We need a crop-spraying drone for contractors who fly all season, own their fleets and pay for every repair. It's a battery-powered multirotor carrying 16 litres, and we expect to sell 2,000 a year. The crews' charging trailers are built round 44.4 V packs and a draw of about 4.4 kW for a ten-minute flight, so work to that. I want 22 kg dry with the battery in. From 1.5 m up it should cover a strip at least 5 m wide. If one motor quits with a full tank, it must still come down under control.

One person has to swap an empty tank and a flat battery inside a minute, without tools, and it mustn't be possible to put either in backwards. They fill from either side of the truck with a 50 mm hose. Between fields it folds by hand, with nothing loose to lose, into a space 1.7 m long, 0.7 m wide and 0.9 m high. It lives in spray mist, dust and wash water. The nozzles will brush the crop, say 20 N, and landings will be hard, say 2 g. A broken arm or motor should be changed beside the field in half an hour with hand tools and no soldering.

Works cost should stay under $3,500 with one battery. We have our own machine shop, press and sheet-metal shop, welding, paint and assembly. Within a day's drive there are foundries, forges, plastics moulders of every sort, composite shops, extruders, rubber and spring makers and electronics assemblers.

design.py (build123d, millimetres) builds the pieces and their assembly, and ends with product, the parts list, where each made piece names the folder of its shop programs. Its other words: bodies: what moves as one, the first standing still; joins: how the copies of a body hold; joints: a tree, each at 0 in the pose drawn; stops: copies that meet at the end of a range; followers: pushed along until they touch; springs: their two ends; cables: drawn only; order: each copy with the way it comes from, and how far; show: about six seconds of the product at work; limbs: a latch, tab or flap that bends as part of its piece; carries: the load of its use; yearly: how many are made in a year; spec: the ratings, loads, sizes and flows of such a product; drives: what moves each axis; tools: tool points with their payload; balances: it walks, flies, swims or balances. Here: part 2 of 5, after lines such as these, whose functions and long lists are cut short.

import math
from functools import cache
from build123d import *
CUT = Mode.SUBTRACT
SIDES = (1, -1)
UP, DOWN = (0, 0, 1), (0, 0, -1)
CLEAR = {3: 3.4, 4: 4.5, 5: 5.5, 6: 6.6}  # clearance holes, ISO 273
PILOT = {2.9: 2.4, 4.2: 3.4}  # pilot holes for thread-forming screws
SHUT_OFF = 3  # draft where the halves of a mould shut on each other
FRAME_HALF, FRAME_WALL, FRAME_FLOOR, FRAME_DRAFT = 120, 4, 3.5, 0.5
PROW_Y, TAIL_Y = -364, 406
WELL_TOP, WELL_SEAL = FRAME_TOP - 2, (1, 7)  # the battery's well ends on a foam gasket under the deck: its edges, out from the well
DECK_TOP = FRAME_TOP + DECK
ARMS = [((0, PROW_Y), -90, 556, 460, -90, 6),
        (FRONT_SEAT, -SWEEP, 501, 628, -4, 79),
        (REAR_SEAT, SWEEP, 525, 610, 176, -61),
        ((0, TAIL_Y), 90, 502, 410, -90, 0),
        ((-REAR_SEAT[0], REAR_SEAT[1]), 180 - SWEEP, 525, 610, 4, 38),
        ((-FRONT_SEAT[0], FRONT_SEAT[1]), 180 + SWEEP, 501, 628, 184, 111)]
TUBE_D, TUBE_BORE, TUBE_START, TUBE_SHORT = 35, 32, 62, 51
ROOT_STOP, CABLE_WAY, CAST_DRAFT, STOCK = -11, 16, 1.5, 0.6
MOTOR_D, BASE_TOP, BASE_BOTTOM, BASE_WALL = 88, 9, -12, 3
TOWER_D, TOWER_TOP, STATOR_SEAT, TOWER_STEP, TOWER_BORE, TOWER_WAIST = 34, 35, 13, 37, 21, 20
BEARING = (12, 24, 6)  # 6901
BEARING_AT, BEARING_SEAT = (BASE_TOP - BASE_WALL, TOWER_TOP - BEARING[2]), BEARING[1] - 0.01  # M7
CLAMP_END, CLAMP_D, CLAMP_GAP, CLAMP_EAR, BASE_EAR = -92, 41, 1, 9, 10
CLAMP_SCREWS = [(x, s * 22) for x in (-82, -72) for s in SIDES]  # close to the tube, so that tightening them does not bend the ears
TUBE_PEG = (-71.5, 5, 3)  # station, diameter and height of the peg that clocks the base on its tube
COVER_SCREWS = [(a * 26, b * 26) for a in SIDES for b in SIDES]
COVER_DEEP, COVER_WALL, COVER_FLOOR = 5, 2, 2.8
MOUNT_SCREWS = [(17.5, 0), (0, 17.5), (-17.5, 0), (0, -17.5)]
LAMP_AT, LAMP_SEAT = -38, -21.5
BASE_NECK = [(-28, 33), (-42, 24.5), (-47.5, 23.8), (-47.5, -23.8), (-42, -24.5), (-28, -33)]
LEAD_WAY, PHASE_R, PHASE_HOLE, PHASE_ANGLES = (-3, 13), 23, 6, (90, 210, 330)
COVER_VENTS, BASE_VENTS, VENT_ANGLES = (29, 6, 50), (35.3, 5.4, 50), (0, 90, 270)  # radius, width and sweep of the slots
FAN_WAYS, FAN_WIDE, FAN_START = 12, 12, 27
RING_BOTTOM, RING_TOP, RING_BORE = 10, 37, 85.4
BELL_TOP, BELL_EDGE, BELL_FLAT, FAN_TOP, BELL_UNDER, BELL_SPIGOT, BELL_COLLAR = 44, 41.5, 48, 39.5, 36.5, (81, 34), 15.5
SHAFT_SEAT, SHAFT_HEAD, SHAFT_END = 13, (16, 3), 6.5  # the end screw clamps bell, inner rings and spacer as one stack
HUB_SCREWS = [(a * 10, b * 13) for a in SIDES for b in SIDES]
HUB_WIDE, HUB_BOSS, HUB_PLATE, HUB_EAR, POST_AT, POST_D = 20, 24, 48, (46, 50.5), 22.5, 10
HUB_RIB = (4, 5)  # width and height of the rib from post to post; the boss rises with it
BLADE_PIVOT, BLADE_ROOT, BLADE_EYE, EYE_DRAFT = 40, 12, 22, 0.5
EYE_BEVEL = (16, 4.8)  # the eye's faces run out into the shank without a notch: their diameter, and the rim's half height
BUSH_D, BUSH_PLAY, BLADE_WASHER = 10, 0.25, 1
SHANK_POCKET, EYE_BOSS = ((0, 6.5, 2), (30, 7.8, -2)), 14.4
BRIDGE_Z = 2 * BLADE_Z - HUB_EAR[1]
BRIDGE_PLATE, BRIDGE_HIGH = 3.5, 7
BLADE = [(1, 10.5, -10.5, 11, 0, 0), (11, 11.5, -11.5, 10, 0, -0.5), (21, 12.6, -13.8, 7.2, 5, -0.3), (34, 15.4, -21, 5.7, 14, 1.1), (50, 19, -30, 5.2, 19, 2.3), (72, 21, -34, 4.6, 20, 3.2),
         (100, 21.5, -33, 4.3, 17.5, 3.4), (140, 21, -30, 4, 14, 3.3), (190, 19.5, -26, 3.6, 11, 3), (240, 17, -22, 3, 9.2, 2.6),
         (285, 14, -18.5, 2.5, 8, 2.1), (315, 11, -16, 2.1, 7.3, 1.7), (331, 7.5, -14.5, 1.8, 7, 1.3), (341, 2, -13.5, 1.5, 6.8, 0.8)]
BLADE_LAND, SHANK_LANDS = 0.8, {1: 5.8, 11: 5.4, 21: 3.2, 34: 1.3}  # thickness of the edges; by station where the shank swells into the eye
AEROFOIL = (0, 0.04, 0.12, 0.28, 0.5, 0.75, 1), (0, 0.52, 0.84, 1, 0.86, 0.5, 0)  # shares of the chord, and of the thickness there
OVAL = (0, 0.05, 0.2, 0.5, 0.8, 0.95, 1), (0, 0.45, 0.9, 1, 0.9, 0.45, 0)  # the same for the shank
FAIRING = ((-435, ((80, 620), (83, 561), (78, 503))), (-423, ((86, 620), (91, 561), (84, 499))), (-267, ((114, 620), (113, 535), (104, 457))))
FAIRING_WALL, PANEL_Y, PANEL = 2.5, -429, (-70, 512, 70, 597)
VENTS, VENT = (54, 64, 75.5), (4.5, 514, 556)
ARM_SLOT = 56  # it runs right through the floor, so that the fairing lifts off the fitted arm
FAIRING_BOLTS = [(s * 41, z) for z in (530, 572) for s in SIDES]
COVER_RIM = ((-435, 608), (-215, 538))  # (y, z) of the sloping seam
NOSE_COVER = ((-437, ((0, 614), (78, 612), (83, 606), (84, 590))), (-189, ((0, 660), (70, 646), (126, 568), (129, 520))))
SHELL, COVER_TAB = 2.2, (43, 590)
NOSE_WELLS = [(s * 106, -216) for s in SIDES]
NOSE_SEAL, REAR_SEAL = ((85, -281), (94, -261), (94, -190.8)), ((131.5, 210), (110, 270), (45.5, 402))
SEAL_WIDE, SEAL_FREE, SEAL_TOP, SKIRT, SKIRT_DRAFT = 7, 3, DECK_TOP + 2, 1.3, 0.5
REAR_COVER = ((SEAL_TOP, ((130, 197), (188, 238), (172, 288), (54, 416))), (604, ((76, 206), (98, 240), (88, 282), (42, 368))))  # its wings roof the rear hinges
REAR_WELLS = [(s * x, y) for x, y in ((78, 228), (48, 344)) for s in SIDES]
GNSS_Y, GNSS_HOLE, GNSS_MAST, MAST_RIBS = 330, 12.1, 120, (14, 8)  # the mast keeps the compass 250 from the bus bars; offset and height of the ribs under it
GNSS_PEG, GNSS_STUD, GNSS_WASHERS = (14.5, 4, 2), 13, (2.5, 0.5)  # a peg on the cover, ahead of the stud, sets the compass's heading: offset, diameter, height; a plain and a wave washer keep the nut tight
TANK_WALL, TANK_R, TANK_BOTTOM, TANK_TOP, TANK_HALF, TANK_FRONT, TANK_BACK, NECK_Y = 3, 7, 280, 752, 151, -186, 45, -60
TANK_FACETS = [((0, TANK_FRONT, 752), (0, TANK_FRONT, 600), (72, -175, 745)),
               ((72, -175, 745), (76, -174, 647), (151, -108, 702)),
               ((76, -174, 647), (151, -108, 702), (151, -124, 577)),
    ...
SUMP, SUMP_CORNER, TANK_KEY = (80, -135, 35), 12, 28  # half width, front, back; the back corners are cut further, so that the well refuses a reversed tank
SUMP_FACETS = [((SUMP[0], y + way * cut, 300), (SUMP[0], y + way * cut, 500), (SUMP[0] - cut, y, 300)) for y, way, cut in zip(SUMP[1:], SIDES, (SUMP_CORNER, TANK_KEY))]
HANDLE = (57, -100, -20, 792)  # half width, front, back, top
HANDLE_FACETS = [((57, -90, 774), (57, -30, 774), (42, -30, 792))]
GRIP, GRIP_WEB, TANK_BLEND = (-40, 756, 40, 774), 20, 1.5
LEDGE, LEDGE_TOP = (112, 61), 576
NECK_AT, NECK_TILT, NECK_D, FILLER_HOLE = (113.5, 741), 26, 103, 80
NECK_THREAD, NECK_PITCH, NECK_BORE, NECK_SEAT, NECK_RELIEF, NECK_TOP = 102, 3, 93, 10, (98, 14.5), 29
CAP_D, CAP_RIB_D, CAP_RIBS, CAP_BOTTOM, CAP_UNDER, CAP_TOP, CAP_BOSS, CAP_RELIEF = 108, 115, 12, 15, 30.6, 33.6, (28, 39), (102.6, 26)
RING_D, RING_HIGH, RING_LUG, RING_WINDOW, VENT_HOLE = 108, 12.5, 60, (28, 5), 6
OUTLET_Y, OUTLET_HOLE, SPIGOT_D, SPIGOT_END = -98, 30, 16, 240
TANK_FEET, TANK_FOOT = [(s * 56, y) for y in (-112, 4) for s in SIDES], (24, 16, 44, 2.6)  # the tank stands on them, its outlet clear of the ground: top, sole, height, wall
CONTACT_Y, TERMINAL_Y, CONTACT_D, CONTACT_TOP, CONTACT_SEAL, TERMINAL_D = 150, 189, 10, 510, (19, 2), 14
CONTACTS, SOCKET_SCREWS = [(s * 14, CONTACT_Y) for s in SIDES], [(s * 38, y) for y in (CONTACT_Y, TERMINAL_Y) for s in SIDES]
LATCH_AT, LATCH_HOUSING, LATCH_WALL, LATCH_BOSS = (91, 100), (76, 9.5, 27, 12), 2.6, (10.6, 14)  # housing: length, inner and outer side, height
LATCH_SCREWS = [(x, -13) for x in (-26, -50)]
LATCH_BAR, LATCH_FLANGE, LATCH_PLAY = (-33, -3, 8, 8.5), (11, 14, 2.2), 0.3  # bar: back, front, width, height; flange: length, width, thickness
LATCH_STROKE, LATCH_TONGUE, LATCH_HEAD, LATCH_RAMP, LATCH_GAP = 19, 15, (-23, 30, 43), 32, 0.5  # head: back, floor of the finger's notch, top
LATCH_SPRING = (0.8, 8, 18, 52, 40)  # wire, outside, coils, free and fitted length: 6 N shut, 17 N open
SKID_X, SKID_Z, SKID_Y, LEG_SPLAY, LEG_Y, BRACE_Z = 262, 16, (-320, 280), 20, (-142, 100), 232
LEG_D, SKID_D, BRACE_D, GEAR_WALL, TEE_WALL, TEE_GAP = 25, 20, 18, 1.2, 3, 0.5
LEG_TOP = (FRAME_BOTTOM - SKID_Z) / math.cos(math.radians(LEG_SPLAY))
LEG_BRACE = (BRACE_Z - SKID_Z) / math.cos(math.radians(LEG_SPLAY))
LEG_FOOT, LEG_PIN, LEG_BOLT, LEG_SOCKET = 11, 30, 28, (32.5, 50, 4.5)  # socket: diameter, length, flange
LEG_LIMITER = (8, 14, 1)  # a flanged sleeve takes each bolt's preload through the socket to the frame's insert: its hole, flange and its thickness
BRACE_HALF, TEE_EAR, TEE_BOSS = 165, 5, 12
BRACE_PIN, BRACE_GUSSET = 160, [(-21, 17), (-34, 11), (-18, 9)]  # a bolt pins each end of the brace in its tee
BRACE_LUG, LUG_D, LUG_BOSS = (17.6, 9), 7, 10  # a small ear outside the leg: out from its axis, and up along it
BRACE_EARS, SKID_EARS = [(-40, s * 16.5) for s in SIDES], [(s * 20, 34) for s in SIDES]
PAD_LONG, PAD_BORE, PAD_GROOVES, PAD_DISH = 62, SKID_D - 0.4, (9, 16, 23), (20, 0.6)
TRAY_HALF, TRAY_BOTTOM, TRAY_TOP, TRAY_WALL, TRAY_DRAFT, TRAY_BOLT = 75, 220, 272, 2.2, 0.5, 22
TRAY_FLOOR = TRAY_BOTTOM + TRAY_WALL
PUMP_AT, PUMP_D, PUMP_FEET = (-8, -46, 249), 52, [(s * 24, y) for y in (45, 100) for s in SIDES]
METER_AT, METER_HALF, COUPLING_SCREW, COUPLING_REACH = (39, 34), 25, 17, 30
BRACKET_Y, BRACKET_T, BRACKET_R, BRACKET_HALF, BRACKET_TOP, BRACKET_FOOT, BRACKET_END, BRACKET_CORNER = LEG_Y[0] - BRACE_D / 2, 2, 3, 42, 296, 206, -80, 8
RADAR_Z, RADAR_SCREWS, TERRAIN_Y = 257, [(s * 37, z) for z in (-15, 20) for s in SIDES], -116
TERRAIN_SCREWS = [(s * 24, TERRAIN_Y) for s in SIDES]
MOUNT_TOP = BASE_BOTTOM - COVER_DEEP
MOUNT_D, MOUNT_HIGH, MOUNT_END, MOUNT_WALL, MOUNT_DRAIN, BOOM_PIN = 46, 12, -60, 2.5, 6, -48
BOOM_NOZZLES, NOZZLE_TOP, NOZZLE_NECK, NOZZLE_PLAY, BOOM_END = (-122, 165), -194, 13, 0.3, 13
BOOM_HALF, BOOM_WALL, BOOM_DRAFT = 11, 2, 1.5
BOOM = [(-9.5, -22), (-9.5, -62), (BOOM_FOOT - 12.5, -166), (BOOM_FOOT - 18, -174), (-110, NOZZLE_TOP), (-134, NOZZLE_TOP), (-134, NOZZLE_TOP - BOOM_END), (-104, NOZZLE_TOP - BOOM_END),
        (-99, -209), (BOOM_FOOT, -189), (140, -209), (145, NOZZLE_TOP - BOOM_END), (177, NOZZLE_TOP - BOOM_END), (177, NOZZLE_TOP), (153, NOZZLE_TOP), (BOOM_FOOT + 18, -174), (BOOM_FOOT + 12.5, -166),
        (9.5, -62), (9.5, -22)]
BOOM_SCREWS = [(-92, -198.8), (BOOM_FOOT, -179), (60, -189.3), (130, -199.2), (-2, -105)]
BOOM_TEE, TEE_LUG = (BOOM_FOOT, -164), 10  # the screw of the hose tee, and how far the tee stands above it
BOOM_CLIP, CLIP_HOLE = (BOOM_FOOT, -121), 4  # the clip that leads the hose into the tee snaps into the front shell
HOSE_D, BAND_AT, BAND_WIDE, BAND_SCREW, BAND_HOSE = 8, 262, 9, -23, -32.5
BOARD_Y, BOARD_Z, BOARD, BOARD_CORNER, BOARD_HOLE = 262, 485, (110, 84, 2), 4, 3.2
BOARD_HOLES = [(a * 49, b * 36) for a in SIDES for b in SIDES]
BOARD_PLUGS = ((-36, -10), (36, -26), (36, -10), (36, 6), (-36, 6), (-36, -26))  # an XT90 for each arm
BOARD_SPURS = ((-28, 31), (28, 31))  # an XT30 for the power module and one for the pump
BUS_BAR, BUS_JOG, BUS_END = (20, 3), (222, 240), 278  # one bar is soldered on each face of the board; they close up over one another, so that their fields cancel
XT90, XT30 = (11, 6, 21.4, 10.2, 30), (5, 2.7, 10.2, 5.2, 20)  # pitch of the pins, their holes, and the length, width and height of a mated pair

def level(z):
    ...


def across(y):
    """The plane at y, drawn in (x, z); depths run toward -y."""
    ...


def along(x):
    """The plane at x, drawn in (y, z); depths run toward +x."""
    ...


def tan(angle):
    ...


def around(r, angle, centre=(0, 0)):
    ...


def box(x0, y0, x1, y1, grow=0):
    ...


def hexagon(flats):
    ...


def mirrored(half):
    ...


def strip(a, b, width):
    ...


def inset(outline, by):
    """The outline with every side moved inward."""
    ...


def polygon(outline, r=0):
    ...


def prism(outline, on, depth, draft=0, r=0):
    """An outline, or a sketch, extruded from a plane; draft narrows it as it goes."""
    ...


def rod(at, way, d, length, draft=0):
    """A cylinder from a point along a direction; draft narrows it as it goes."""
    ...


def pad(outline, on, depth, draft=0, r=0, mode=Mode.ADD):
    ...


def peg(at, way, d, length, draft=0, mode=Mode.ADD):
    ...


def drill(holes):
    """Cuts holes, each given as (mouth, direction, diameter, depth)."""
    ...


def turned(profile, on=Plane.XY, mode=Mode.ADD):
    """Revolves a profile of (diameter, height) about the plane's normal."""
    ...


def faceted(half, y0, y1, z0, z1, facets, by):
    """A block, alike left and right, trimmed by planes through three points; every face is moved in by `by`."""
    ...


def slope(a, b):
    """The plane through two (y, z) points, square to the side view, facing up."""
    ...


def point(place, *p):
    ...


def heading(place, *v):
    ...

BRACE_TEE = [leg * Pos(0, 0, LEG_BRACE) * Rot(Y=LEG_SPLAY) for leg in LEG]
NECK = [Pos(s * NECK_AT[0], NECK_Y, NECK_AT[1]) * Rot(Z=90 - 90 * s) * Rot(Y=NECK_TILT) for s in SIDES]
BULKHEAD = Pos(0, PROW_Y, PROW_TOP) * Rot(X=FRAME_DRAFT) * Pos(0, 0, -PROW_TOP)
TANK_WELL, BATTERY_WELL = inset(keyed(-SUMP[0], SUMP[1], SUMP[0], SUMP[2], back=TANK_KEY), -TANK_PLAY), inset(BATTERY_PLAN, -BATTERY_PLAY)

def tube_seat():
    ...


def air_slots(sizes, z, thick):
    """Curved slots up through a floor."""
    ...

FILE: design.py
@cache
def base_casting():
    under, cast_seat = BASE_TOP - BASE_WALL, BEARING[1] - 2 * STOCK
    with BuildPart() as room:
        turned([(0, BASE_BOTTOM - 1), (MOTOR_D - 2 * BASE_WALL, BASE_BOTTOM - 1), (MOTOR_D - 2 * BASE_WALL - 1.4, under - 1.5), (MOTOR_D - 2 * BASE_WALL - 4.4, under), (0, under)])
        pad(inset(BASE_NECK, BASE_WALL), level(BASE_BOTTOM - 1), under - BASE_BOTTOM, 2, r=2)
        for x, y in COVER_SCREWS:
            with BuildSketch(mode=Mode.PRIVATE) as boss:
                SlotCenterPoint((1.1 * x, 1.1 * y), (x, y), 8.6)
            pad(boss.face(), level(under), BASE_BOTTOM - 1 - under, 2, mode=CUT)
    with BuildPart() as trough:
        turned([(0, CLAMP_END - 1), (CLAMP_D, CLAMP_END + 1), (CLAMP_D, -47.2), (0, -46.6)], along(0))
        split(bisect_by=Plane.XY, keep=Keep.BOTTOM)
    with BuildPart() as base:
        turned([(0, BASE_BOTTOM), (MOTOR_D - 0.6, BASE_BOTTOM), (MOTOR_D, 0), (MOTOR_D - 0.5, BASE_TOP - 0.7), (MOTOR_D - 2, BASE_TOP), (TOWER_STEP + 1, BASE_TOP), (TOWER_STEP + 0.6, STATOR_SEAT + STOCK),
                (TOWER_D + 2.4, STATOR_SEAT + STOCK), (TOWER_D + 1, TOWER_TOP + STOCK), (0, TOWER_TOP + STOCK)])
        add(trough.part)
        pad(BASE_NECK, Plane.XY, BASE_BOTTOM, CAST_DRAFT)
        pad(BASE_NECK, Plane.XY, BASE_TOP - 1, CAST_DRAFT)
        pad([(-46, 23.6), (-70, 21.5), (-70, -21.5), (-46, -23.6)], Plane.XY, -BASE_EAR + 1, CAST_DRAFT)
        for s in SIDES:
            pad(box(-87, s * 23 - 5.5, -67, s * 23 + 5.5), Plane.XY, -BASE_EAR, CAST_DRAFT, r=4)
        add([room.part, tube_seat(), air_slots(BASE_VENTS, under, BASE_WALL)], mode=CUT)
        peg((TUBE_PEG[0], 0, -TUBE_D / 2 - 0.5), UP, TUBE_PEG[1] - 0.05, TUBE_PEG[2] + 0.5, 2)
        turned([(0, under), (cast_seat, under), (cast_seat - 0.4, under + BEARING[2] - STOCK), (TOWER_BORE + 0.4, under + BEARING[2] - STOCK), (TOWER_BORE - 0.2, TOWER_WAIST),
                (TOWER_BORE + 0.4, BEARING_AT[1] + STOCK), (cast_seat - 0.4, BEARING_AT[1] + STOCK), (cast_seat, TOWER_TOP + STOCK), (0, TOWER_TOP + STOCK)], mode=CUT)
    return base.part


BASE_HOLES = [((-TUBE_SHORT - 1, 0, LEAD_WAY[0]), (1, 0, 0), LEAD_WAY[1], 13), *(((*around(PHASE_R, angle), BASE_TOP), DOWN, PHASE_HOLE, BASE_WALL + 1) for angle in PHASE_ANGLES)]
CLAMP_TAPS, COVER_TAPS = [((x, y, 0), DOWN, 3, BASE_EAR) for x, y in CLAMP_SCREWS], [((x, y, BASE_BOTTOM), UP, 3, 10) for x, y in COVER_SCREWS]


@cache
def make_motor_base():
    low, high = BEARING_AT
    with BuildPart() as base:
        add(base_casting())
        turned([(TOWER_D, STATOR_SEAT), (TOWER_D, TOWER_TOP - 0.5), (TOWER_D - 1, TOWER_TOP), (BEARING_SEAT + 0.8, TOWER_TOP), (BEARING_SEAT, TOWER_TOP - 0.4), (BEARING_SEAT, high),
                (0, high), (0, 40), (50, 40), (50, STATOR_SEAT)], mode=CUT)
        turned([(0, low), (BEARING_SEAT + 0.8, low), (BEARING_SEAT, low + 0.4), (BEARING_SEAT, low + BEARING[2]), (0, low + BEARING[2])], mode=CUT)
        drill(BASE_HOLES + CLAMP_TAPS + COVER_TAPS)
    return base.part


def clamp_cap_openings():
    """The tube's seat, the notch for the leads, the windows and the screw holes."""
    return ([tube_seat()], [rod((-TUBE_SHORT - 2, 0, LEAD_WAY[0]), (1, 0, 0), LEAD_WAY[1] + 1, 8)],
            [prism(box(x - 4, -9, x + 4, 9), level(CLAMP_D / 2), -8, 3, r=3) for x in (-80, -63)],
            [rod((x, y, CLAMP_GAP), UP, CLEAR[3] + 0.4, CLAMP_EAR, 1.5) for x, y in CLAMP_SCREWS])


@cache
def make_clamp_cap():
    with BuildPart() as cap:
        turned([(0, CLAMP_END - 1), (CLAMP_D, CLAMP_END + 1), (CLAMP_D, -49.5), (0, -48)], along(0))
        for s in SIDES:
            pad(box(-87, s * 22 - 6.5, -67, s * 22 + 6.5), level(CLAMP_GAP), CLAMP_EAR, CAST_DRAFT, r=4)
        split(bisect_by=level(CLAMP_GAP))
        for opening in clamp_cap_openings():
            add(opening, mode=CUT)
    return cap.part


LAMP_HOLE = ((LAMP_AT, 0, MOUNT_TOP), UP, 4.1, COVER_FLOOR)


@cache
def make_controller_cover():
    floor = MOUNT_TOP + COVER_FLOOR
    with BuildPart() as cover:
        turned([(0, MOUNT_TOP), (MOTOR_D - 7, MOUNT_TOP), (MOTOR_D - 4, MOUNT_TOP + 1.5), (MOTOR_D - 3, BASE_BOTTOM), (0, BASE_BOTTOM)])
        pad(inset(BASE_NECK, 1.3), level(BASE_BOTTOM), -COVER_DEEP, 6, r=2)
        turned([(0, BASE_BOTTOM), (MOTOR_D - 7.5, BASE_BOTTOM), (MOTOR_D - 8.5, floor), (0, floor)], mode=CUT)
        pad(inset(BASE_NECK, 1.3 + COVER_WALL), level(BASE_BOTTOM), floor - BASE_BOTTOM, 6, r=1, mode=CUT)
        for x, y in COVER_SCREWS:
            peg((x, y, floor), UP, 8.4, BASE_BOTTOM - floor, 1)
            peg((x, y, MOUNT_TOP), UP, CLEAR[3] + 0.1, COVER_DEEP, 0.5, CUT)
        for x, y in MOUNT_SCREWS:
            peg((x, y, floor), UP, 6.4, 10 - COVER_FLOOR, 1)
            peg((x, y, MOUNT_TOP), UP, PILOT[2.9], 8.5, 0.5, CUT)
        drill([LAMP_HOLE])
        add(air_slots(COVER_VENTS, MOUNT_TOP, COVER_FLOOR), mode=CUT)
    return cover.part


@cache
def make_flux_ring():
    with BuildPart() as ring:
        turned([(RING_BORE, RING_BOTTOM), (MOTOR_D, RING_BOTTOM), (MOTOR_D, RING_TOP), (RING_BORE + 0.6, RING_TOP), (RING_BORE, RING_TOP - 0.3)])
    return ring.part


# Each bell is balanced with its ring and magnets to G6.3, by putty inside its spigot, and blades are paired within 0.05 g
BELL_FIT = RING_BORE - 0.04  # room for the retaining compound
BELL_TAPS = [((x, y, BELL_TOP), DOWN, 3, BELL_TOP - BELL_UNDER) for x, y in HUB_SCREWS]


@cache
def make_motor_bell():
    spigot_d, spigot_z = BELL_SPIGOT
    with BuildPart() as bell:
        turned([(SHAFT_SEAT, TOWER_TOP), (BELL_COLLAR, TOWER_TOP), (BELL_COLLAR, BELL_UNDER), (spigot_d, BELL_UNDER), (spigot_d, spigot_z),
                (BELL_FIT - 0.8, spigot_z), (BELL_FIT, spigot_z + 0.4), (BELL_FIT, RING_TOP), (MOTOR_D - 1.2, RING_TOP), (MOTOR_D - 1.2, RING_TOP + 1), (MOTOR_D, RING_TOP + 1),
                (MOTOR_D, BELL_EDGE - 0.6), (MOTOR_D - 1.2, BELL_EDGE), (BELL_FLAT, BELL_TOP), (SHAFT_SEAT + 0.8, BELL_TOP), (SHAFT_SEAT, BELL_TOP - 0.4)])
        with BuildSketch(level(spigot_z)):
            with PolarLocations(FAN_START + MOTOR_D / 4, FAN_WAYS):
                SlotOverall(MOTOR_D / 2, FAN_WIDE)
        extrude(amount=FAN_TOP - spigot_z, mode=CUT)
        drill(BELL_TAPS)
    return bell.part


SHAFT_FIT, SHAFT_PILOT, SHAFT_TAP = SHAFT_SEAT + 0.04, SHAFT_HEAD[0] - 0.03, 12


@cache
def make_motor_shaft():
    head_d, head_high, d = SHAFT_PILOT, SHAFT_HEAD[1], BEARING[0]
    top = BELL_TOP + head_high
    with BuildPart() as shaft:
        turned([(0, SHAFT_END), (d - 1, SHAFT_END), (d, SHAFT_END + 0.5), (d, TOWER_TOP + 0.3), (SHAFT_FIT, TOWER_TOP + 1.3), (SHAFT_FIT, BELL_TOP), (head_d, BELL_TOP), (head_d, top - 0.5), (head_d - 1, top), (0, top)])
        peg((0, 0, SHAFT_END), UP, 5, SHAFT_TAP, mode=CUT)
    return shaft.part


def link(half, width):
    with BuildSketch() as sketch:
        SlotCenterToCenter(2 * half, width)
    return sketch.face()


@cache
def hub_casting():
    (low, high), (rib, rise) = HUB_EAR, HUB_RIB
    with BuildPart() as hub:
        pad(link(BLADE_PIVOT, HUB_WIDE), level(low), high - low, CAST_DRAFT)
        pad(link(POST_AT - 4, HUB_WIDE), level(low), BELL_TOP - low, CAST_DRAFT)
        for x, y in HUB_SCREWS:
            with BuildSketch(mode=Mode.PRIVATE) as ear:
                with Locations((x, y * 0.75)):
                    SlotCenterToCenter(abs(y) / 2, 9, rotation=90)
            pad(ear.face(), level(low), HUB_PLATE - low, CAST_DRAFT)
            pad(ear.face(), level(low), BELL_TOP - low, CAST_DRAFT)
        for s in SIDES:
            peg((s * POST_AT, 0, high), UP, POST_D, BRIDGE_Z - high, CAST_DRAFT)
        pad(strip((-POST_AT, 0), (POST_AT, 0), rib), level(high), rise, CAST_DRAFT)
        peg((0, 0, low), UP, HUB_BOSS, high + rise - low, CAST_DRAFT)
        peg((0, 0, low), DOWN, HUB_BOSS, low - BELL_TOP, CAST_DRAFT)
        peg((0, 0, BELL_TOP), UP, SHAFT_HEAD[0] - 0.8, high + rise - BELL_TOP, 2, CUT)
        drill(((s * POST_AT, 0, BRIDGE_Z), DOWN, 3.8, 11, 2) for s in SIDES)
    return hub.part


HUB_HOLES = [*(((x, y, HUB_PLATE), DOWN, CLEAR[3], HUB_PLATE - BELL_TOP) for x, y in HUB_SCREWS), *(((s * BLADE_PIVOT, 0, HUB_EAR[1]), DOWN, 5.1, HUB_EAR[1] - HUB_EAR[0]) for s in SIDES)]
HUB_TOP = HUB_EAR[1] + HUB_RIB[1]
HUB_PILOT = [((0, 0, HUB_TOP), DOWN, SHAFT_HEAD[0], HUB_TOP - BELL_TOP)]
HUB_TAPS = [((s * POST_AT, 0, BRIDGE_Z), DOWN, 5, BRIDGE_Z - BELL_TOP) for s in SIDES]


@cache
def make_propeller_hub():
    with BuildPart() as hub:
        add(hub_casting())
        drill(HUB_HOLES + HUB_PILOT + HUB_TAPS)
    return hub.part


@cache
def bridge_casting():
    with BuildPart() as bridge:
        pad(link(BLADE_PIVOT, HUB_WIDE), level(BRIDGE_Z), BRIDGE_PLATE, 3)
        pad(link(BLADE_PIVOT, HUB_WIDE - 6), level(BRIDGE_Z + BRIDGE_PLATE), BRIDGE_HIGH - BRIDGE_PLATE, 10)
        pad(link(11, 8), level(BRIDGE_Z), 4, 5, mode=CUT)
        for s in SIDES:
            peg((s * POST_AT, 0, BRIDGE_Z + BRIDGE_HIGH), DOWN, CLEAR[5] + 0.2, BRIDGE_HIGH, 1.5, CUT)
    return bridge.part


BRIDGE_TAPS = [((s * BLADE_PIVOT, 0, BRIDGE_Z), UP, 5, BRIDGE_HIGH) for s in SIDES]


@cache
def make_hub_bridge():
    with BuildPart() as bridge:
        add(bridge_casting())
        drill(BRIDGE_TAPS)
    return bridge.part


def blade_line(x, lead, trail, thick, angle, camber, side):
    """Points from the leading to the trailing edge: on top (side 1), on the camber line (0) or underneath (-1)."""
    (steps, fullness), land = OVAL if x < BLADE[3][0] else AEROFOIL, SHANK_LANDS.get(x, BLADE_LAND)
    return [(x, y := lead + (trail - lead) * u, y * tan(angle) + 4 * camber * u * (1 - u) + side * (land + (thick - land) * f) / 2) for u, f in zip(steps, fullness)]


def aerofoil(*station):
    """A cambered section with a small land at each edge."""
    upper, lower = (blade_line(*station, s) for s in SIDES)
    with BuildLine() as outline:
        Spline(*upper)
        Line(upper[-1], lower[-1])
        Spline(*reversed(lower))
        Line(lower[0], upper[0])
    return Face(outline.wire())


def shank_pocket():
    (x0, y0, z0), (x1, y1, z1) = SHANK_POCKET
    with BuildPart() as pocket:
        with BuildSketch(level(-BLADE_ROOT / 2)) as mouth:
            Polygon((x0, -y0), (x1, -y1), (x1, y1), (x0, y0), align=None)
            Circle(EYE_BOSS / 2, mode=CUT)
            fillet(mouth.vertices().group_by(Axis.X)[-1], 5.5)
            fillet(mouth.vertices().group_by(Axis.X)[0], 1)
        extrude(amount=BLADE_ROOT, taper=1)
        split(bisect_by=Plane((x0, 0, z0), z_dir=(z0 - z1, 0, x1 - x0)), keep=Keep.BOTTOM)
    return pocket.part


@cache
def make_anticlockwise_blade():
    face, rim = EYE_BEVEL
    with BuildPart() as blade:
        loft([aerofoil(*station) for station in BLADE])
        upper = [(BLADE_EYE - 2 * rim * tan(EYE_DRAFT), rim), (face, BLADE_ROOT / 2), (0, BLADE_ROOT / 2)]
        turned([*((d, -z) for d, z in reversed(upper)), (BLADE_EYE, 0), *upper])
        peg((0, 0, -BLADE_ROOT), UP, BUSH_D + BUSH_PLAY, 2 * BLADE_ROOT, mode=CUT)
        add(shank_pocket(), mode=CUT)
    return blade.part


@cache
def make_clockwise_blade():
    with BuildPart() as blade:
        add(mirror(make_anticlockwise_blade(), Plane.XZ, mode=Mode.PRIVATE))
    return blade.part


def fairing_body(by=0):
    """The fairing's outside, or with `by` the room in it, which is open at the back."""
    with BuildPart() as body:
        loft([across(y + (by, by / 2, 0)[k]) * polygon(inset(mirrored(half), by)) for k, (y, half) in enumerate(FAIRING)], ruled=True)
    return body.part


def fairing_room():
    """The room in the fairing, behind its sunk panel."""
    front = FAIRING[0][0]
    with BuildPart() as room:
        add(fairing_body(FAIRING_WALL))
        pad(box(*PANEL, FAIRING_WALL + 1), across(front), front - PANEL_Y - FAIRING_WALL, 10, r=6, mode=CUT)
    return room.part


def fairing_windows():
    """The slot for the front arm, and the vents."""
    front, (wide, low, high) = FAIRING[0][0], VENT
    with BuildSketch() as slot:
        with Locations((0, ARMS[0][2] - 80)):
            SlotCenterToCenter(160, ARM_SLOT + 3, rotation=90)
    return [prism(slot.face(), across(front), front - FAIRING[-1][0], 0.6), *(prism(box(s * x - wide / 2, low, s * x + wide / 2, high), across(front), -10, SHUT_OFF, r=1.5) for x in VENTS for s in SIDES)]


def fairing_holes():
    """The screw wells, and the holes for the cover's screws."""
    return [*(rod(mouth, (0, 1, 0), 10, deep - 3, 0.75) + rod(mouth, (0, 1, 0), CLEAR[4], deep) for mouth, deep in FAIRING_WELLS),
            *(rod((s * COVER_TAB[0], FAIRING[0][0], COVER_TAB[1]), (0, 1, 0), CLEAR[3], 10) for s in SIDES)]


FAIRING_WELLS = [((x, PANEL_Y, z), point(BULKHEAD, x, 0, z)[1] - PANEL_Y) for x, z in FAIRING_BOLTS]


@cache
def make_nose_fairing():
    front = FAIRING[0][0]
    with BuildPart() as fairing:
        add(fairing_body())
        add(fairing_room(), mode=CUT)
        pad(box(*PANEL, 1), across(front), front - PANEL_Y, 10, r=4, mode=CUT)
        add([rod(mouth, (0, 1, 0), 14.4, deep, 0.75) for mouth, deep in FAIRING_WELLS])
        split(bisect_by=slope(*COVER_RIM), keep=Keep.BOTTOM)
        add(fairing_windows() + fairing_holes(), mode=CUT)
    return fairing.part


def nose_body(by=0):
    (front, _), (back, _) = NOSE_COVER
    with BuildPart() as body:
        loft([across(y) * polygon(inset(mirrored(half), by)) for y, half in NOSE_COVER], ruled=True)
        split(bisect_by=Plane((0, front + 1.5 + by, 608), z_dir=(0, 1, -tan(5))))
        split(bisect_by=Plane((0, back - by, 520), z_dir=(0, -1, -tan(1))))
    return body.part


def screw_well(x, y, top):
    """A hollow post down to the deck, for an M4 screw."""
    with BuildPart() as post:
        peg((x, y, DECK_TOP), UP, 12, top - DECK_TOP, -1)
    with BuildPart() as well:
        peg((x, y, DECK_TOP + SHELL), UP, 8.2, top - DECK_TOP, -1)
        peg((x, y, DECK_TOP), UP, CLEAR[4], SHELL)
    return post.part, well.part


def nose_cover_notch():
    """Where the cover's back wall steps over the deck and its gasket."""
    return prism(box(-FRAME_HALF - 5.5, -198, FRAME_HALF + 5.5, -178), level(500), SEAL_TOP - 500, 3)


def skirt(seal, wall, high):
    """A thin wall on a gasket's centre line. It runs out through the cover's own wall, which stands on the side at y = wall."""
    line = mirrored([(x, y + math.copysign(2 * SHELL, -y) * (y == wall)) for x, y in seal])
    with BuildPart() as ring:
        pad(inset(line, -SKIRT / 2), level(SEAL_TOP), high, -SKIRT_DRAFT, r=3)
        pad(inset(line, SKIRT / 2), level(SEAL_TOP), high, SKIRT_DRAFT, r=3 - SKIRT, mode=CUT)
    return ring.part


def seal_outlines(seal):
    return [(inset(mirrored(seal), -s * SEAL_WIDE / 2), r) for s, r in zip(SIDES, (6, 2))]


WELL_GASKET = [(inset(BATTERY_WELL, -out), 7 + out) for out in reversed(WELL_SEAL)]


def foam_gasket(outlines):
    with BuildPart() as gasket:
        with BuildSketch():
            for outline, mode in zip(outlines, (Mode.ADD, CUT)):
                add(polygon(*outline), mode=mode)
        extrude(amount=SEAL_FREE)
    return gasket.part


@cache
def make_cover_gasket(seal):
    return foam_gasket(seal_outlines(seal))


@cache
def make_well_gasket():
    return foam_gasket(WELL_GASKET)


@cache
def nose_cover_moulding():
    tab_y = PANEL_Y + FAIRING_WALL
    with BuildPart() as room:
        add(nose_body(SHELL))
        add(skirt(NOSE_SEAL, NOSE_SEAL[-1][1], 100), mode=CUT)
        for x, y in NOSE_WELLS:
            add(screw_well(x, y, 660)[0], mode=CUT)
    with BuildPart() as cover:
        add(nose_body())
        add(room.part, mode=CUT)
        split(bisect_by=slope(*COVER_RIM))
        add(nose_cover_notch(), mode=CUT)
        for x, y in NOSE_WELLS:
            add(screw_well(x, y, 660)[1], mode=CUT)
        for s in SIDES:
            pad(box(s * COVER_TAB[0] - 5, tab_y - 0.2, s * COVER_TAB[0] + 5, tab_y + 5.5), level(613.4), COVER_TAB[1] - 5 - 613.4, 0.5)
    return cover.part


NOSE_COVER_HOLES = [((s * COVER_TAB[0], PANEL_Y + FAIRING_WALL - 0.1, COVER_TAB[1]), (0, 1, 0), 4, 6) for s in SIDES]


@cache
def make_nose_cover():
    with BuildPart() as cover:
        add(nose_cover_moulding())
        drill(NOSE_COVER_HOLES)
    return cover.part


def rear_body(by=0):
    (low, rim), (high, crown) = REAR_COVER
    with BuildPart() as body:
        loft([level(low) * polygon(inset(mirrored(rim), 1.6 * by), 8), level(high - by) * polygon(inset(mirrored(crown), 0.6 * by), 8)], ruled=True)
        split(bisect_by=Plane((0, REAR_SEAL[0][1] - SHELL / 2 + by, low), z_dir=(0, 1, -tan(1.5))))
    return body.part

@cache
def make_rear_cover():
    top, (apart, deep) = REAR_COVER[1][0], MAST_RIBS
    with BuildPart() as room:
        add(rear_body(SHELL))
        add(skirt(REAR_SEAL, REAR_SEAL[0][1], top - SEAL_TOP), mode=CUT)
        for s in SIDES:
            pad(strip((-FRAME_HALF, GNSS_Y + s * apart), (FRAME_HALF, GNSS_Y + s * apart), 1.6), level(top), -SHELL - deep, 1, mode=CUT)
            pad(strip((s * apart, GNSS_Y - 3 * apart), (s * apart, TAIL_Y), 1.6), level(top), -SHELL - deep, 1, mode=CUT)
        for x, y in REAR_WELLS:
            add(screw_well(x, y, top + 1)[0], mode=CUT)
    with BuildPart() as cover:
        add(rear_body())
        add(room.part, mode=CUT)
        for x, y in REAR_WELLS:
            add(screw_well(x, y, SEAL_TOP + 1)[0])
            add(screw_well(x, y, top)[1], mode=CUT)
        peg((0, GNSS_Y, top), DOWN, GNSS_HOLE, SHELL + 1, mode=CUT)
        peg((0, GNSS_Y - GNSS_PEG[0], top), UP, GNSS_PEG[1] - 0.1, GNSS_PEG[2], 2)
    return cover.part


@cache
def tank_body(by=0):
    """The tank's outside, or with `by` the room in it."""
    def block(*sizes):
        add(offset(faceted(*sizes, TANK_R), TANK_R - by, mode=Mode.PRIVATE))

    with BuildPart() as body:
        block(TANK_HALF, TANK_FRONT, TANK_BACK, DECK_TOP, TANK_TOP, TANK_FACETS)
        for sizes in ((*SUMP, TANK_BOTTOM, DECK_TOP + 30, SUMP_FACETS), (*HANDLE[:3], 720, HANDLE[3], HANDLE_FACETS), (LEDGE[0], TANK_BACK - 30, LEDGE[1], DECK_TOP, LEDGE_TOP, [])):
            block(*sizes)
            fillet(body.edges(Select.NEW), TANK_BLEND + by)
        for neck in NECK:
            with BuildPart(mode=Mode.PRIVATE) as collar:
                peg((0, 0, -by), DOWN, NECK_D - 2 * by, 34)
                fillet(collar.edges().sort_by(Axis.Z)[-1], 6 - by)
            add(collar.part.moved(neck))
            fillet(body.edges(Select.NEW), TANK_BLEND + by)
        for s in SIDES:
            with BuildPart(mode=CUT) as grip:
                pad(box(*GRIP, by + 1.5), across(NECK_Y + s * 42), s * (42 - GRIP_WEB / 2 + by), 3, r=6 + by)
                fillet(grip.faces().sort_by(Axis.Y)[-(s < 0)].edges(), TANK_BLEND + by)
    return body.part


TANK_HOLES = [*((point(neck, 0, 0, 0), heading(neck, 0, 0, -1), FILLER_HOLE, TANK_WALL + 2) for neck in NECK), ((0, OUTLET_Y, TANK_BOTTOM), UP, OUTLET_HOLE, TANK_WALL + 2)]


@cache
def make_spray_tank():
    with BuildPart() as tank:
        add(tank_body())
        add(tank_body(TANK_WALL), mode=CUT)
        drill(TANK_HOLES)
    return tank.part


@cache
def make_tank_foot():
    top, sole, high, wall = TANK_FOOT
    with BuildPart() as foot:
        turned([(0, -high), (sole - 3, -high), (sole, 1.5 - high), (top, 0), (top - 2 * wall, 0), (sole - 2 * wall, wall - high), (0, wall - high)])
    return foot.part


@cache
def neck_moulding():
    with BuildPart() as neck:
        turned([(FILLER_HOLE - 5, -4), (FILLER_HOLE - 0.6, -4), (FILLER_HOLE - 0.2, 0), (NECK_D, 0), (NECK_D - 0.6, NECK_TOP), (NECK_BORE + 1.5, NECK_TOP), (NECK_BORE + 0.5, 3.5), (FILLER_HOLE - 4.6, 3.5)])
    return neck.part


@cache
def make_filler_neck():
    relief_d, relief_end = NECK_RELIEF
    with BuildPart() as neck:
        add(neck_moulding())
        turned([(relief_d, NECK_SEAT), (relief_d, relief_end), (NECK_THREAD, relief_end), (NECK_THREAD, NECK_TOP - 1.5), (NECK_THREAD - 3, NECK_TOP), (110, NECK_TOP), (110, NECK_SEAT)], mode=CUT)
    return neck.part


@cache
def cap_moulding():
    boss_d, boss_top = CAP_BOSS
    with BuildPart() as cap:
        turned([(99, CAP_BOTTOM), (CAP_D, CAP_BOTTOM), (CAP_D - 0.6, CAP_TOP - 1.5), (CAP_D - 3.6, CAP_TOP), (boss_d + 1, CAP_TOP), (boss_d, boss_top), (VENT_HOLE, boss_top), (VENT_HOLE, boss_top - 3),
                (boss_d - 6, boss_top - 3), (boss_d - 5, CAP_UNDER), (98.6, CAP_UNDER)])
        with PolarLocations(0, CAP_RIBS):
            pad(box(CAP_D / 2 - 2, -2.2, CAP_RIB_D / 2, 2.2), level(CAP_BOTTOM), CAP_TOP - CAP_BOTTOM - 2, 1.5, r=1.2)
        with PolarLocations(0, 6):
            pad(box(boss_d / 2 - 1, -1.2, CAP_D / 2 - 5, 1.2), level(CAP_TOP - 1), 2.8, 3)
    return cap.part


@cache
def make_filler_cap():
    relief_d, relief_start = CAP_RELIEF
    with BuildPart() as cap:
        add(cap_moulding())
        turned([(0, CAP_BOTTOM), (NECK_THREAD, CAP_BOTTOM), (NECK_THREAD, relief_start), (relief_d, relief_start), (relief_d, CAP_UNDER), (0, CAP_UNDER)], mode=CUT)
    return cap.part


GASKET = (CAP_RELIEF[0] + 0.2, 92, 2)


@cache
def make_cap_gasket():
    with BuildPart() as gasket:
        with BuildSketch():
            Circle(GASKET[0] / 2)
            Circle(GASKET[1] / 2, mode=CUT)
        extrude(amount=GASKET[2])
    return gasket.part


def ring_slit():
    return prism(box(NECK_D / 2 - 2, -1, RING_LUG + 8, 1), Plane.XY, RING_HIGH, 0.6)


@cache
def make_tether_ring():
    wide, high = RING_WINDOW
    with BuildPart() as ring:
        turned([(NECK_D, 0), (RING_D, 0), (RING_D - 0.3, RING_HIGH), (NECK_D - 0.25, RING_HIGH)])
        pad(box(RING_D / 2 - 1.5, -4.5, RING_LUG + 5, 4.5), Plane.XY, RING_HIGH, 0.6, r=1)
        add(ring_slit(), mode=CUT)
        peg((RING_LUG, -6, RING_HIGH / 2), (0, 1, 0), CLEAR[3], 12, mode=CUT)
        with BuildSketch(Plane.XZ):
            with Locations((0, RING_HIGH / 2)):
                SlotOverall(wide, high)
        extrude(amount=RING_D, both=True, mode=CUT)
    return ring.part


LATCH_LUG = LEDGE_TOP - DECK_TOP + LATCH_GAP
LATCH_ROOF, LATCH_SEAT = LATCH_BAR[3] + LATCH_PLAY, LATCH_BAR[0] - LATCH_SPRING[4]


@cache
def make_bay_latch():
    """A bolt with a ramp that the load pushes aside on its way in, and a notch for the finger that frees it."""
    (back, front, wide, high), (head, notch, top), (flange_long, flange_wide, flange), rim = LATCH_BAR, LATCH_HEAD, LATCH_FLANGE, 2
    tip = LATCH_LUG + 2
    horn = LATCH_TONGUE - (top - tip) * tan(LATCH_RAMP)
    outline = [(back, 0), (front, 0), (front, LATCH_LUG), (LATCH_TONGUE, LATCH_LUG), (LATCH_TONGUE, tip), (horn, top), (horn - 3, top), (horn - 3, notch),
               (head + 3, notch), (head + 3, top), (head, top), (head, high), (back, high)]
    pocket = [(back + rim, rim), (front - rim, rim), (front - rim, LATCH_LUG + rim), (LATCH_TONGUE - 2.4, LATCH_LUG + rim), (horn - 1, top - rim), (horn - 1, notch - rim),
              (head + rim, notch - rim), (head + rim, high - rim), (back + rim, high - rim)]
    with BuildPart() as latch:
        for s in SIDES:
            pad(outline, across(0), s * wide / 2, 0.5)
            pad(pocket, across(s * wide / 2), s * (wide - rim) / 2, 1, mode=CUT)
        for s in SIDES:
            pad(box(front - flange_long, high - flange, front, high), across(0), s * flange_wide / 2, 0.5)
    return latch.part


def latch_slot():
    """The slot in the housing's roof; its ends are the bolt's stops."""
    half = LATCH_BAR[2] / 2 + LATCH_PLAY
    return prism(box(LATCH_HEAD[0] - LATCH_STROKE, -half, LATCH_BAR[1], half), level(LATCH_ROOF), LATCH_HOUSING[3] - LATCH_ROOF, -1)


def latch_screw_holes():
    return [rod((*p, 0), UP, CLEAR[5], LATCH_BOSS[1], -0.5) for p in LATCH_SCREWS]


@cache
def make_latch_housing():
    (long, inner, outer, high), (boss_d, boss_high), front = LATCH_HOUSING, LATCH_BOSS, LATCH_BAR[1]
    narrow, wide = LATCH_BAR[2] / 2 + LATCH_PLAY, LATCH_FLANGE[1] / 2 + LATCH_PLAY
    step = front - LATCH_FLANGE[0] - LATCH_STROKE - LATCH_PLAY
    side, end = narrow + LATCH_WALL, step - LATCH_WALL
    with BuildPart() as pocket:
        pad([(LATCH_WALL - long, LATCH_WALL - outer), (-LATCH_WALL, LATCH_WALL - outer), (-LATCH_WALL, -wide - LATCH_WALL), (end, -wide - LATCH_WALL), (end, -side), (LATCH_WALL - long, -side)],
            Plane.XY, LATCH_ROOF, 1, r=1)
        for x, y in LATCH_SCREWS:
            peg((x, y, 0), UP, boss_d, LATCH_ROOF, -1, CUT)
            pad(strip((x, -side + 1), (x, -outer), LATCH_WALL), Plane.XY, LATCH_ROOF, -1, mode=CUT)
    with BuildPart() as housing:
        pad([(-long, -outer), (0, -outer), (0, inner), (end, inner), (end, side), (-long, side)], Plane.XY, high, 1, r=1.2)
        add([rod((*p, high), UP, boss_d, boss_high - high, 1) for p in LATCH_SCREWS])
        pad([(LATCH_SEAT, -narrow), (step, -narrow), (step, -wide), (front, -wide), (front, wide), (step, wide), (step, narrow), (LATCH_SEAT, narrow)], level(LATCH_ROOF), -LATCH_ROOF, -1, mode=CUT)
        add([pocket.part, latch_slot(), *latch_screw_holes()], mode=CUT)
    return housing.part


@cache
def make_leg():
    with BuildPart() as leg:
        turned([(LEG_D - 2 * GEAR_WALL, LEG_FOOT), (LEG_D, LEG_FOOT), (LEG_D, LEG_TOP + 10), (LEG_D - 2 * GEAR_WALL, LEG_TOP + 10)])
        split(bisect_by=Plane(Pos(0, 0, LEG_TOP) * Rot(Y=LEG_SPLAY)), keep=Keep.BOTTOM)
        drill(LEG_HOLES)
    return leg.part


LEG_HOLES = [((0, -LEG_D / 2, LEG_BRACE), (0, 1, 0), 4.2, LEG_D), ((-LEG_D / 2, 0, LEG_TOP - LEG_PIN), (1, 0, 0), 4.2, LEG_D)]
SKID_HOLES = [((-SKID_D / 2, y, 0), (1, 0, 0), 4.2, SKID_D) for y in LEG_Y]
BRACE_HOLES = [((s * x, -BRACE_D / 2, 0), (0, 1, 0), d, BRACE_D) for x, d in ((TRAY_BOLT, 4.2), (BRACE_PIN, 3.2)) for s in SIDES]


@cache
def make_skid():
    with BuildPart() as skid:
        peg((0, SKID_Y[0], 0), (0, 1, 0), SKID_D, SKID_Y[1] - SKID_Y[0])
        peg((0, SKID_Y[0], 0), (0, 1, 0), SKID_D - 2 * GEAR_WALL, SKID_Y[1] - SKID_Y[0], mode=CUT)
        drill(SKID_HOLES)
    return skid.part


@cache
def make_cross_brace():
    with BuildPart() as brace:
        turned([(BRACE_D - 2 * GEAR_WALL, -BRACE_HALF), (BRACE_D, -BRACE_HALF), (BRACE_D, BRACE_HALF), (BRACE_D - 2 * GEAR_WALL, BRACE_HALF)], along(0))
        drill(BRACE_HOLES)
    return brace.part


@cache
def socket_moulding():
    d, long, flange = LEG_SOCKET
    top = Plane(Rot(Y=LEG_SPLAY))
    with BuildPart() as socket:
        pad(box(-17.5, -LEG_BOLT - 8, 17.5, LEG_BOLT + 8), level(10), -25, 1, r=9)
        split(bisect_by=top.offset(-flange))
        peg((0, 0, 10), DOWN, d + 0.6, long + 10, 0.6)
        split(bisect_by=top, keep=Keep.BOTTOM)
        peg((0, 0, -long), UP, LEG_D - 0.3, long + 10, 0.5, CUT)
    return socket.part


SOCKET_HOLES = [((-LEG_SOCKET[0] / 2 - 1, 0, -LEG_PIN), (1, 0, 0), 4.2, LEG_SOCKET[0] + 2), *(((0, s * LEG_BOLT, 0), heading(Rot(Y=LEG_SPLAY), 0, 0, -1), LEG_LIMITER[0], LEG_SOCKET[2] + 1) for s in SIDES)]
SOCKET_REAMED = LEG_D + 0.2


@cache
def make_leg_socket():
    with BuildPart() as socket:
        add(socket_moulding())
        drill([*SOCKET_HOLES, ((0, 0, -LEG_SOCKET[1]), UP, SOCKET_REAMED, LEG_SOCKET[1] + 10)])
    return socket.part


# The branches of a tee: direction, the tube's diameter, start, end, and where the bore starts
BRACE_TEE_TUBES = [(heading(Rot(Y=-LEG_SPLAY), *UP), LEG_D, -14, 24, -17), ((-1, 0, 0), BRACE_D, 0, 44, 8)]
SKID_TEE_TUBES = [((1, 0, 0), SKID_D, -30, 30, -33), (UP, LEG_D, 6, 42, LEG_FOOT)]


def tee_channel(way, d, _, end, start):
    with BuildPart() as channel:
        turned([(0, start - 6), (d - 8, start - 5), (d - 8, start - 0.2), (d, start), (d, end + 3), (0, end + 4)], Plane((0, 0, 0), x_dir=(0, 1, 0), z_dir=way))
    return channel.part


def tee_half(tubes, ears, bossed, webs=()):
    """The half of a split tee that lies toward -y. The clamp screws pass through its ears, or bite in those that are bossed; a bolt pins it to its first tube."""
    with BuildPart() as half:
        for way, d, start, end, _ in tubes:
            turned([(0, start - 2), (d + 2 * TEE_WALL, start), (d + 2 * TEE_WALL, end), (0, end + 2)], Plane((0, 0, 0), x_dir=(0, 1, 0), z_dir=way))
        (ax, az), (bx, bz) = ears
        with BuildSketch(mode=Mode.PRIVATE) as bar:
            SlotCenterPoint(((ax + bx) / 2, (az + bz) / 2), (ax, az), 10)
        pad(bar.face(), across(0), TEE_EAR, 2)
        for x, z in bossed:
            peg((x, 0, z), (0, -1, 0), 9.4, TEE_BOSS, 1.5)
        peg((0, 0, 0), (0, -1, 0), 10, tubes[0][1] / 2 + TEE_WALL + 0.5, 2)
        for web in webs:
            add(web)
        split(bisect_by=across(-TEE_GAP))
        for tube in tubes:
            add(tee_channel(*tube), mode=CUT)
        drill(((x, 0, z), (0, -1, 0), PILOT[4.2] + 0.1 if (x, z) in bossed else CLEAR[4], 20, 0.5) for x, z in (*ears, (0, 0)))
    return half.part


PIN_SEAT = (BRACE_PIN - BRACE_TEE[0].position.X, -BRACE_D / 2 - TEE_WALL - 0.5, 0)
LUG_AT = point(Rot(Y=-LEG_SPLAY), BRACE_LUG[0], 0, BRACE_LUG[1])


def brace_tee(bossed):
    pin, back = (PIN_SEAT[0], 0, 0), (0, -1, 0)
    webs = [prism(BRACE_GUSSET, across(0), TEE_WALL, 2), rod(pin, back, 8, -PIN_SEAT[1], 2), rod(LUG_AT, back, LUG_D, LUG_BOSS if bossed else TEE_EAR, 1.5)]
    with BuildPart() as half:
        add(tee_half(BRACE_TEE_TUBES, BRACE_EARS, bossed, webs))
        drill([(pin, back, CLEAR[3] + 0.2, 15, 0.5), (LUG_AT, back, PILOT[2.9] + 0.1 if bossed else CLEAR[3], 15, 0.5)])
    return half.part


@cache
def make_brace_tee_front():
    with BuildPart() as half:
        add(brace_tee([]))
    return half.part


@cache
def make_brace_tee_back():
    with BuildPart() as half:
        add(mirror(brace_tee(BRACE_EARS), Plane.XZ, mode=Mode.PRIVATE))
    return half.part


@cache
def make_skid_tee():
    with BuildPart() as half:
        add(tee_half(SKID_TEE_TUBES, SKID_EARS, SKID_EARS[1:]))
    return half.part


@cache
def make_skid_pad():
    d, (dish, sunk) = 2 * SKID_Z, PAD_DISH
    with BuildPart() as foot:
        turned([(0, sunk - 5), (dish - 2, sunk - 5), (dish, -5), (d - 6, -5), (d, -2), *(p for z in PAD_GROOVES for p in ((d, z - 6.2), (d - 1.2, z - 5.6), (d - 1.2, z - 4.4), (d, z - 3.8))), (d, PAD_LONG - 11),
                (d - 7, PAD_LONG - 5), (PAD_BORE, PAD_LONG - 5), (PAD_BORE, 0), (0, 0)])
    return foot.part


TRAY_Y = (LEG_Y[0] + BRACE_D / 2, LEG_Y[1] - BRACE_D / 2)
TRAY_SCREWS = [*((PUMP_AT[0] + x, PUMP_AT[1] + y) for x, y in PUMP_FEET), *((s * COUPLING_SCREW, OUTLET_Y) for s in SIDES), (METER_AT[0] - 9, METER_AT[1]), (METER_AT[0] + 9, METER_AT[1])]
TRAY_HOLES = [((s * TRAY_BOLT, y, BRACE_Z), (0, way, 0), CLEAR[4], TRAY_WALL + 1) for y, way in zip(TRAY_Y, SIDES) for s in SIDES]
TRAY_DRAINS = [(s * 55, y) for y in (-110, 80) for s in SIDES]
TRAY_FLOOR_HOLES = [((*p, TRAY_BOTTOM), UP, d, TRAY_WALL) for places, d in ((TRAY_SCREWS, CLEAR[3]), (TRAY_DRAINS, 10)) for p in places]


@cache
def tray_moulding():
    outline = box(-TRAY_HALF, TRAY_Y[0], TRAY_HALF, TRAY_Y[1], (TRAY_TOP - BRACE_Z) * tan(TRAY_DRAFT))
    with BuildPart() as tray:
        pad(outline, level(TRAY_TOP), TRAY_BOTTOM - TRAY_TOP, TRAY_DRAFT, r=12)
        pad(inset(outline, TRAY_WALL), level(TRAY_TOP), TRAY_FLOOR - TRAY_TOP, TRAY_DRAFT, r=12 - TRAY_WALL, mode=CUT)
        drill(TRAY_FLOOR_HOLES)
    return tray.part


@cache
def make_pump_tray():
    with BuildPart() as tray:
        add(tray_moulding())
        drill(TRAY_HOLES)
    return tray.part


BRACKET_HOLES = [*(((s * TRAY_BOLT, BRACE_Z), CLEAR[4]) for s in SIDES), *(((x, RADAR_Z + z), 4.2) for x, z in RADAR_SCREWS)]


@cache
def make_radar_bracket():
    front, top = BRACKET_Y - BRACKET_T, BRACKET_FOOT + BRACKET_T
    with BuildPart() as bracket:
        with BuildSketch(along(-BRACKET_HALF)) as side:
            Polygon((front, BRACKET_TOP), (front, BRACKET_FOOT), (BRACKET_END, BRACKET_FOOT), (BRACKET_END, top), (BRACKET_Y, top), (BRACKET_Y, BRACKET_TOP), align=None)
            fillet(side.vertices().sort_by_distance((BRACKET_Y, top, 0))[0], BRACKET_R)
            fillet(side.vertices().sort_by_distance((front, BRACKET_FOOT, 0))[0], BRACKET_R + BRACKET_T)
        extrude(amount=2 * BRACKET_HALF)
        fillet(bracket.edges().filter_by(Axis.Y).group_by(Axis.Z)[-1] + bracket.edges().filter_by(Axis.Z).group_by(Axis.Y)[-1], BRACKET_CORNER)
        drill(((x, front, z), (0, 1, 0), d, BRACKET_T) for (x, z), d in BRACKET_HOLES)
        drill(((*p, top), DOWN, CLEAR[3], BRACKET_T) for p in TERRAIN_SCREWS)
    return bracket.part


@cache
def mount_moulding():
    under, half = MOUNT_TOP - MOUNT_WALL, (-BOOM[0][0] + 0.2, BOOM_HALF + 0.2)
    with BuildPart() as mount:
        turned([(0, MOUNT_TOP), (MOUNT_D, MOUNT_TOP), (MOUNT_D - 0.6, MOUNT_TOP - MOUNT_HIGH), (MOUNT_D - 4, MOUNT_TOP - MOUNT_HIGH), (MOUNT_D - 4.6, under), (0, under)])
        pad(box(-half[0], -half[1], *half, MOUNT_WALL + 0.7), level(under), MOUNT_END - under, 0.5, r=3)
        pad(box(-half[0], -half[1], *half, 0.35), level(MOUNT_END), under - MOUNT_END, 0.5, r=0.8, mode=CUT)
        drill([*(((*p, MOUNT_TOP), DOWN, CLEAR[3], MOUNT_WALL) for p in MOUNT_SCREWS), ((0, 0, MOUNT_TOP), DOWN, MOUNT_DRAIN, MOUNT_WALL)])
    return mount.part


MOUNT_HOLES = [((0, -16, BOOM_PIN), (0, 1, 0), 4.2, 32)]


@cache
def make_boom_mount():
    with BuildPart() as mount:
        add(mount_moulding())
        drill(MOUNT_HOLES)
    return mount.part


def nozzle_seats():
    return [prism(hexagon(NOZZLE_NECK + NOZZLE_PLAY), Plane((x, 0, NOZZLE_TOP + 2)), -BOOM_END - 4) for x in BOOM_NOZZLES]


def boom_shell(s):
    """The half of the boom toward s * y, with its nozzle seats and bosses."""
    with BuildPart() as half:
        pad(BOOM, across(0), -s * BOOM_HALF, BOOM_DRAFT, r=3)
        pad(inset(BOOM, BOOM_WALL), across(0), s * (BOOM_WALL - BOOM_HALF), BOOM_DRAFT, r=1.5, mode=CUT)
        add([rod((x, s * (BOOM_HALF - 1), z), (0, -s, 0), 9.4 if s > 0 else 7, BOOM_HALF - 1, 1) for x, z in (*BOOM_SCREWS, BOOM_TEE)])
        peg((0, s * (BOOM_HALF - 1), BOOM_PIN), (0, -s, 0), 10.4, BOOM_HALF - 1, 1)
        add(nozzle_seats(), mode=CUT)
        peg((0, s * BOOM_HALF, BOOM_PIN), (0, -s, 0), 4.3, BOOM_HALF, -0.5, CUT)
    return half.part


BOOM_CLIP_HOLE = ((BOOM_CLIP[0], BOOM_HALF, BOOM_CLIP[1]), (0, -1, 0), CLIP_HOLE, BOOM_WALL)


@cache
def make_boom_front():
    with BuildPart() as half:
        add(boom_shell(1))
        drill(((x, BOOM_HALF, z), (0, -1, 0), 6.2, BOOM_HALF - 2.5, 1) for x, z in BOOM_SCREWS)
        drill(((x, 0, z), (0, 1, 0), CLEAR[3] - 0.2, 3) for x, z in BOOM_SCREWS)
        peg((BOOM_TEE[0], BOOM_HALF, BOOM_TEE[1]), (0, -1, 0), PILOT[2.9], BOOM_HALF - 1.5, 0.5, CUT)
        drill([BOOM_CLIP_HOLE])
    return half.part


@cache
def make_boom_back():
    with BuildPart() as half:
        add(boom_shell(-1))
        drill(((x, 0, z), (0, -1, 0), PILOT[2.9], BOOM_HALF - BOOM_WALL, 0.5) for x, z in (*BOOM_SCREWS, BOOM_TEE))
    return half.part


@cache
def band_moulding():
    with BuildSketch() as outline:
        Circle(TUBE_D / 2 + 2)
        add(polygon(box(-4.5, BAND_HOSE, 4.5, 0)))
        with Locations((0, BAND_HOSE)):
            Circle(HOSE_D / 2 + 2.2)
    with BuildSketch() as opening:
        Circle(TUBE_D / 2 + 0.12)
        add(polygon(box(-0.9, BAND_HOSE, 0.9, 0)))
        with Locations((0, BAND_HOSE)):
            Circle(HOSE_D / 2 + 0.2)
    with BuildPart() as band:
        pad(outline.face(), Plane.XY, BAND_WIDE, 0.75)
        pad(opening.face(), level(BAND_WIDE), -BAND_WIDE, 0.75, mode=CUT)
    return band.part


BAND_HOLES = [((-6, BAND_SCREW, BAND_WIDE / 2), (1, 0, 0), CLEAR[3], 12)]


@cache
def make_hose_band():
    with BuildPart() as band:
        add(band_moulding())
        drill(BAND_HOLES)
    return band.part


@cache
def make_distribution_board():
    with BuildPart() as board:
        with BuildSketch():
            RectangleRounded(*BOARD[:2], BOARD_CORNER)
            with Locations(*BOARD_HOLES):
                Circle(BOARD_HOLE / 2, mode=CUT)
            for places, (pitch, d, *_) in ((BOARD_PLUGS, XT90), (BOARD_SPURS, XT30)):
                with Locations(*places), GridLocations(pitch, 0, 2, 1):
                    Circle(d / 2, mode=CUT)
        extrude(amount=BOARD[2])
    return board.part


@cache
def make_bus_bar():
    (wide, thick), (start, end), x = BUS_BAR, BUS_JOG, CONTACTS[0][0]
    lap = wide / 2 * math.tan(math.atan2(x, end - start) / 2)
    with BuildPart() as bar:
        with BuildSketch():
            right, left = ([(x + s * wide / 2, TERMINAL_Y - wide / 2), (x + s * wide / 2, start + s * lap), (s * wide / 2, end + s * lap), (s * wide / 2, BUS_END)] for s in SIDES)
            add(polygon([*right, *reversed(left)], 3))
            with Locations((x, TERMINAL_Y)):
                Circle(CLEAR[6] / 2, mode=CUT)
        extrude(amount=thick)
    return bar.part


# Bought parts

HEADS = {"ISO4762": {3: (5.5, 3, 2.5), 4: (7, 4, 3), 5: (8.5, 5, 4), 6: (10, 6, 5)}, "ISO7380": {3: (5.7, 1.65, 2), 4: (7.6, 2.2, 2.5), 5: (9.5, 2.75, 3), 6: (10.5, 3.3, 4)},
         "TAPPING": {2.9: (5.5, 2.4, 2), 4.2: (8, 3.5, 3)}}  # head's diameter, height and key
NUTS = {3: (5.5, 2.4, 4), 4: (7, 3.2, 5), 5: (8, 4.7, 6.2), 6: (10, 5.2, 7)}  # ISO 10511: across flats, hexagon's height, whole height


@cache
def make_screw(standard, d, length):
    across_head, high, key = HEADS[standard][d]
    crown = {"ISO4762": ((across_head, 0.9 * high), (0.9 * across_head, high)), "ISO7380": ((across_head, 0.15 * high), (0.82 * across_head, 0.62 * high), (0.5 * across_head, high)),
             "TAPPING": ((across_head, 0.55 * high), (0.65 * across_head, high))}[standard]
    tip = ((0.2 * d, -length), (d, 0.8 * d - length)) if standard == "TAPPING" else ((0.77 * d, -length), (d, 0.12 * d - length))
    with BuildPart() as screw:
        turned([(0, -length), *tip, (d, 0), (across_head, 0), *crown, (0, high)])
        pad(hexagon(key), level(high), -0.55 * high, mode=CUT)
    return screw.part
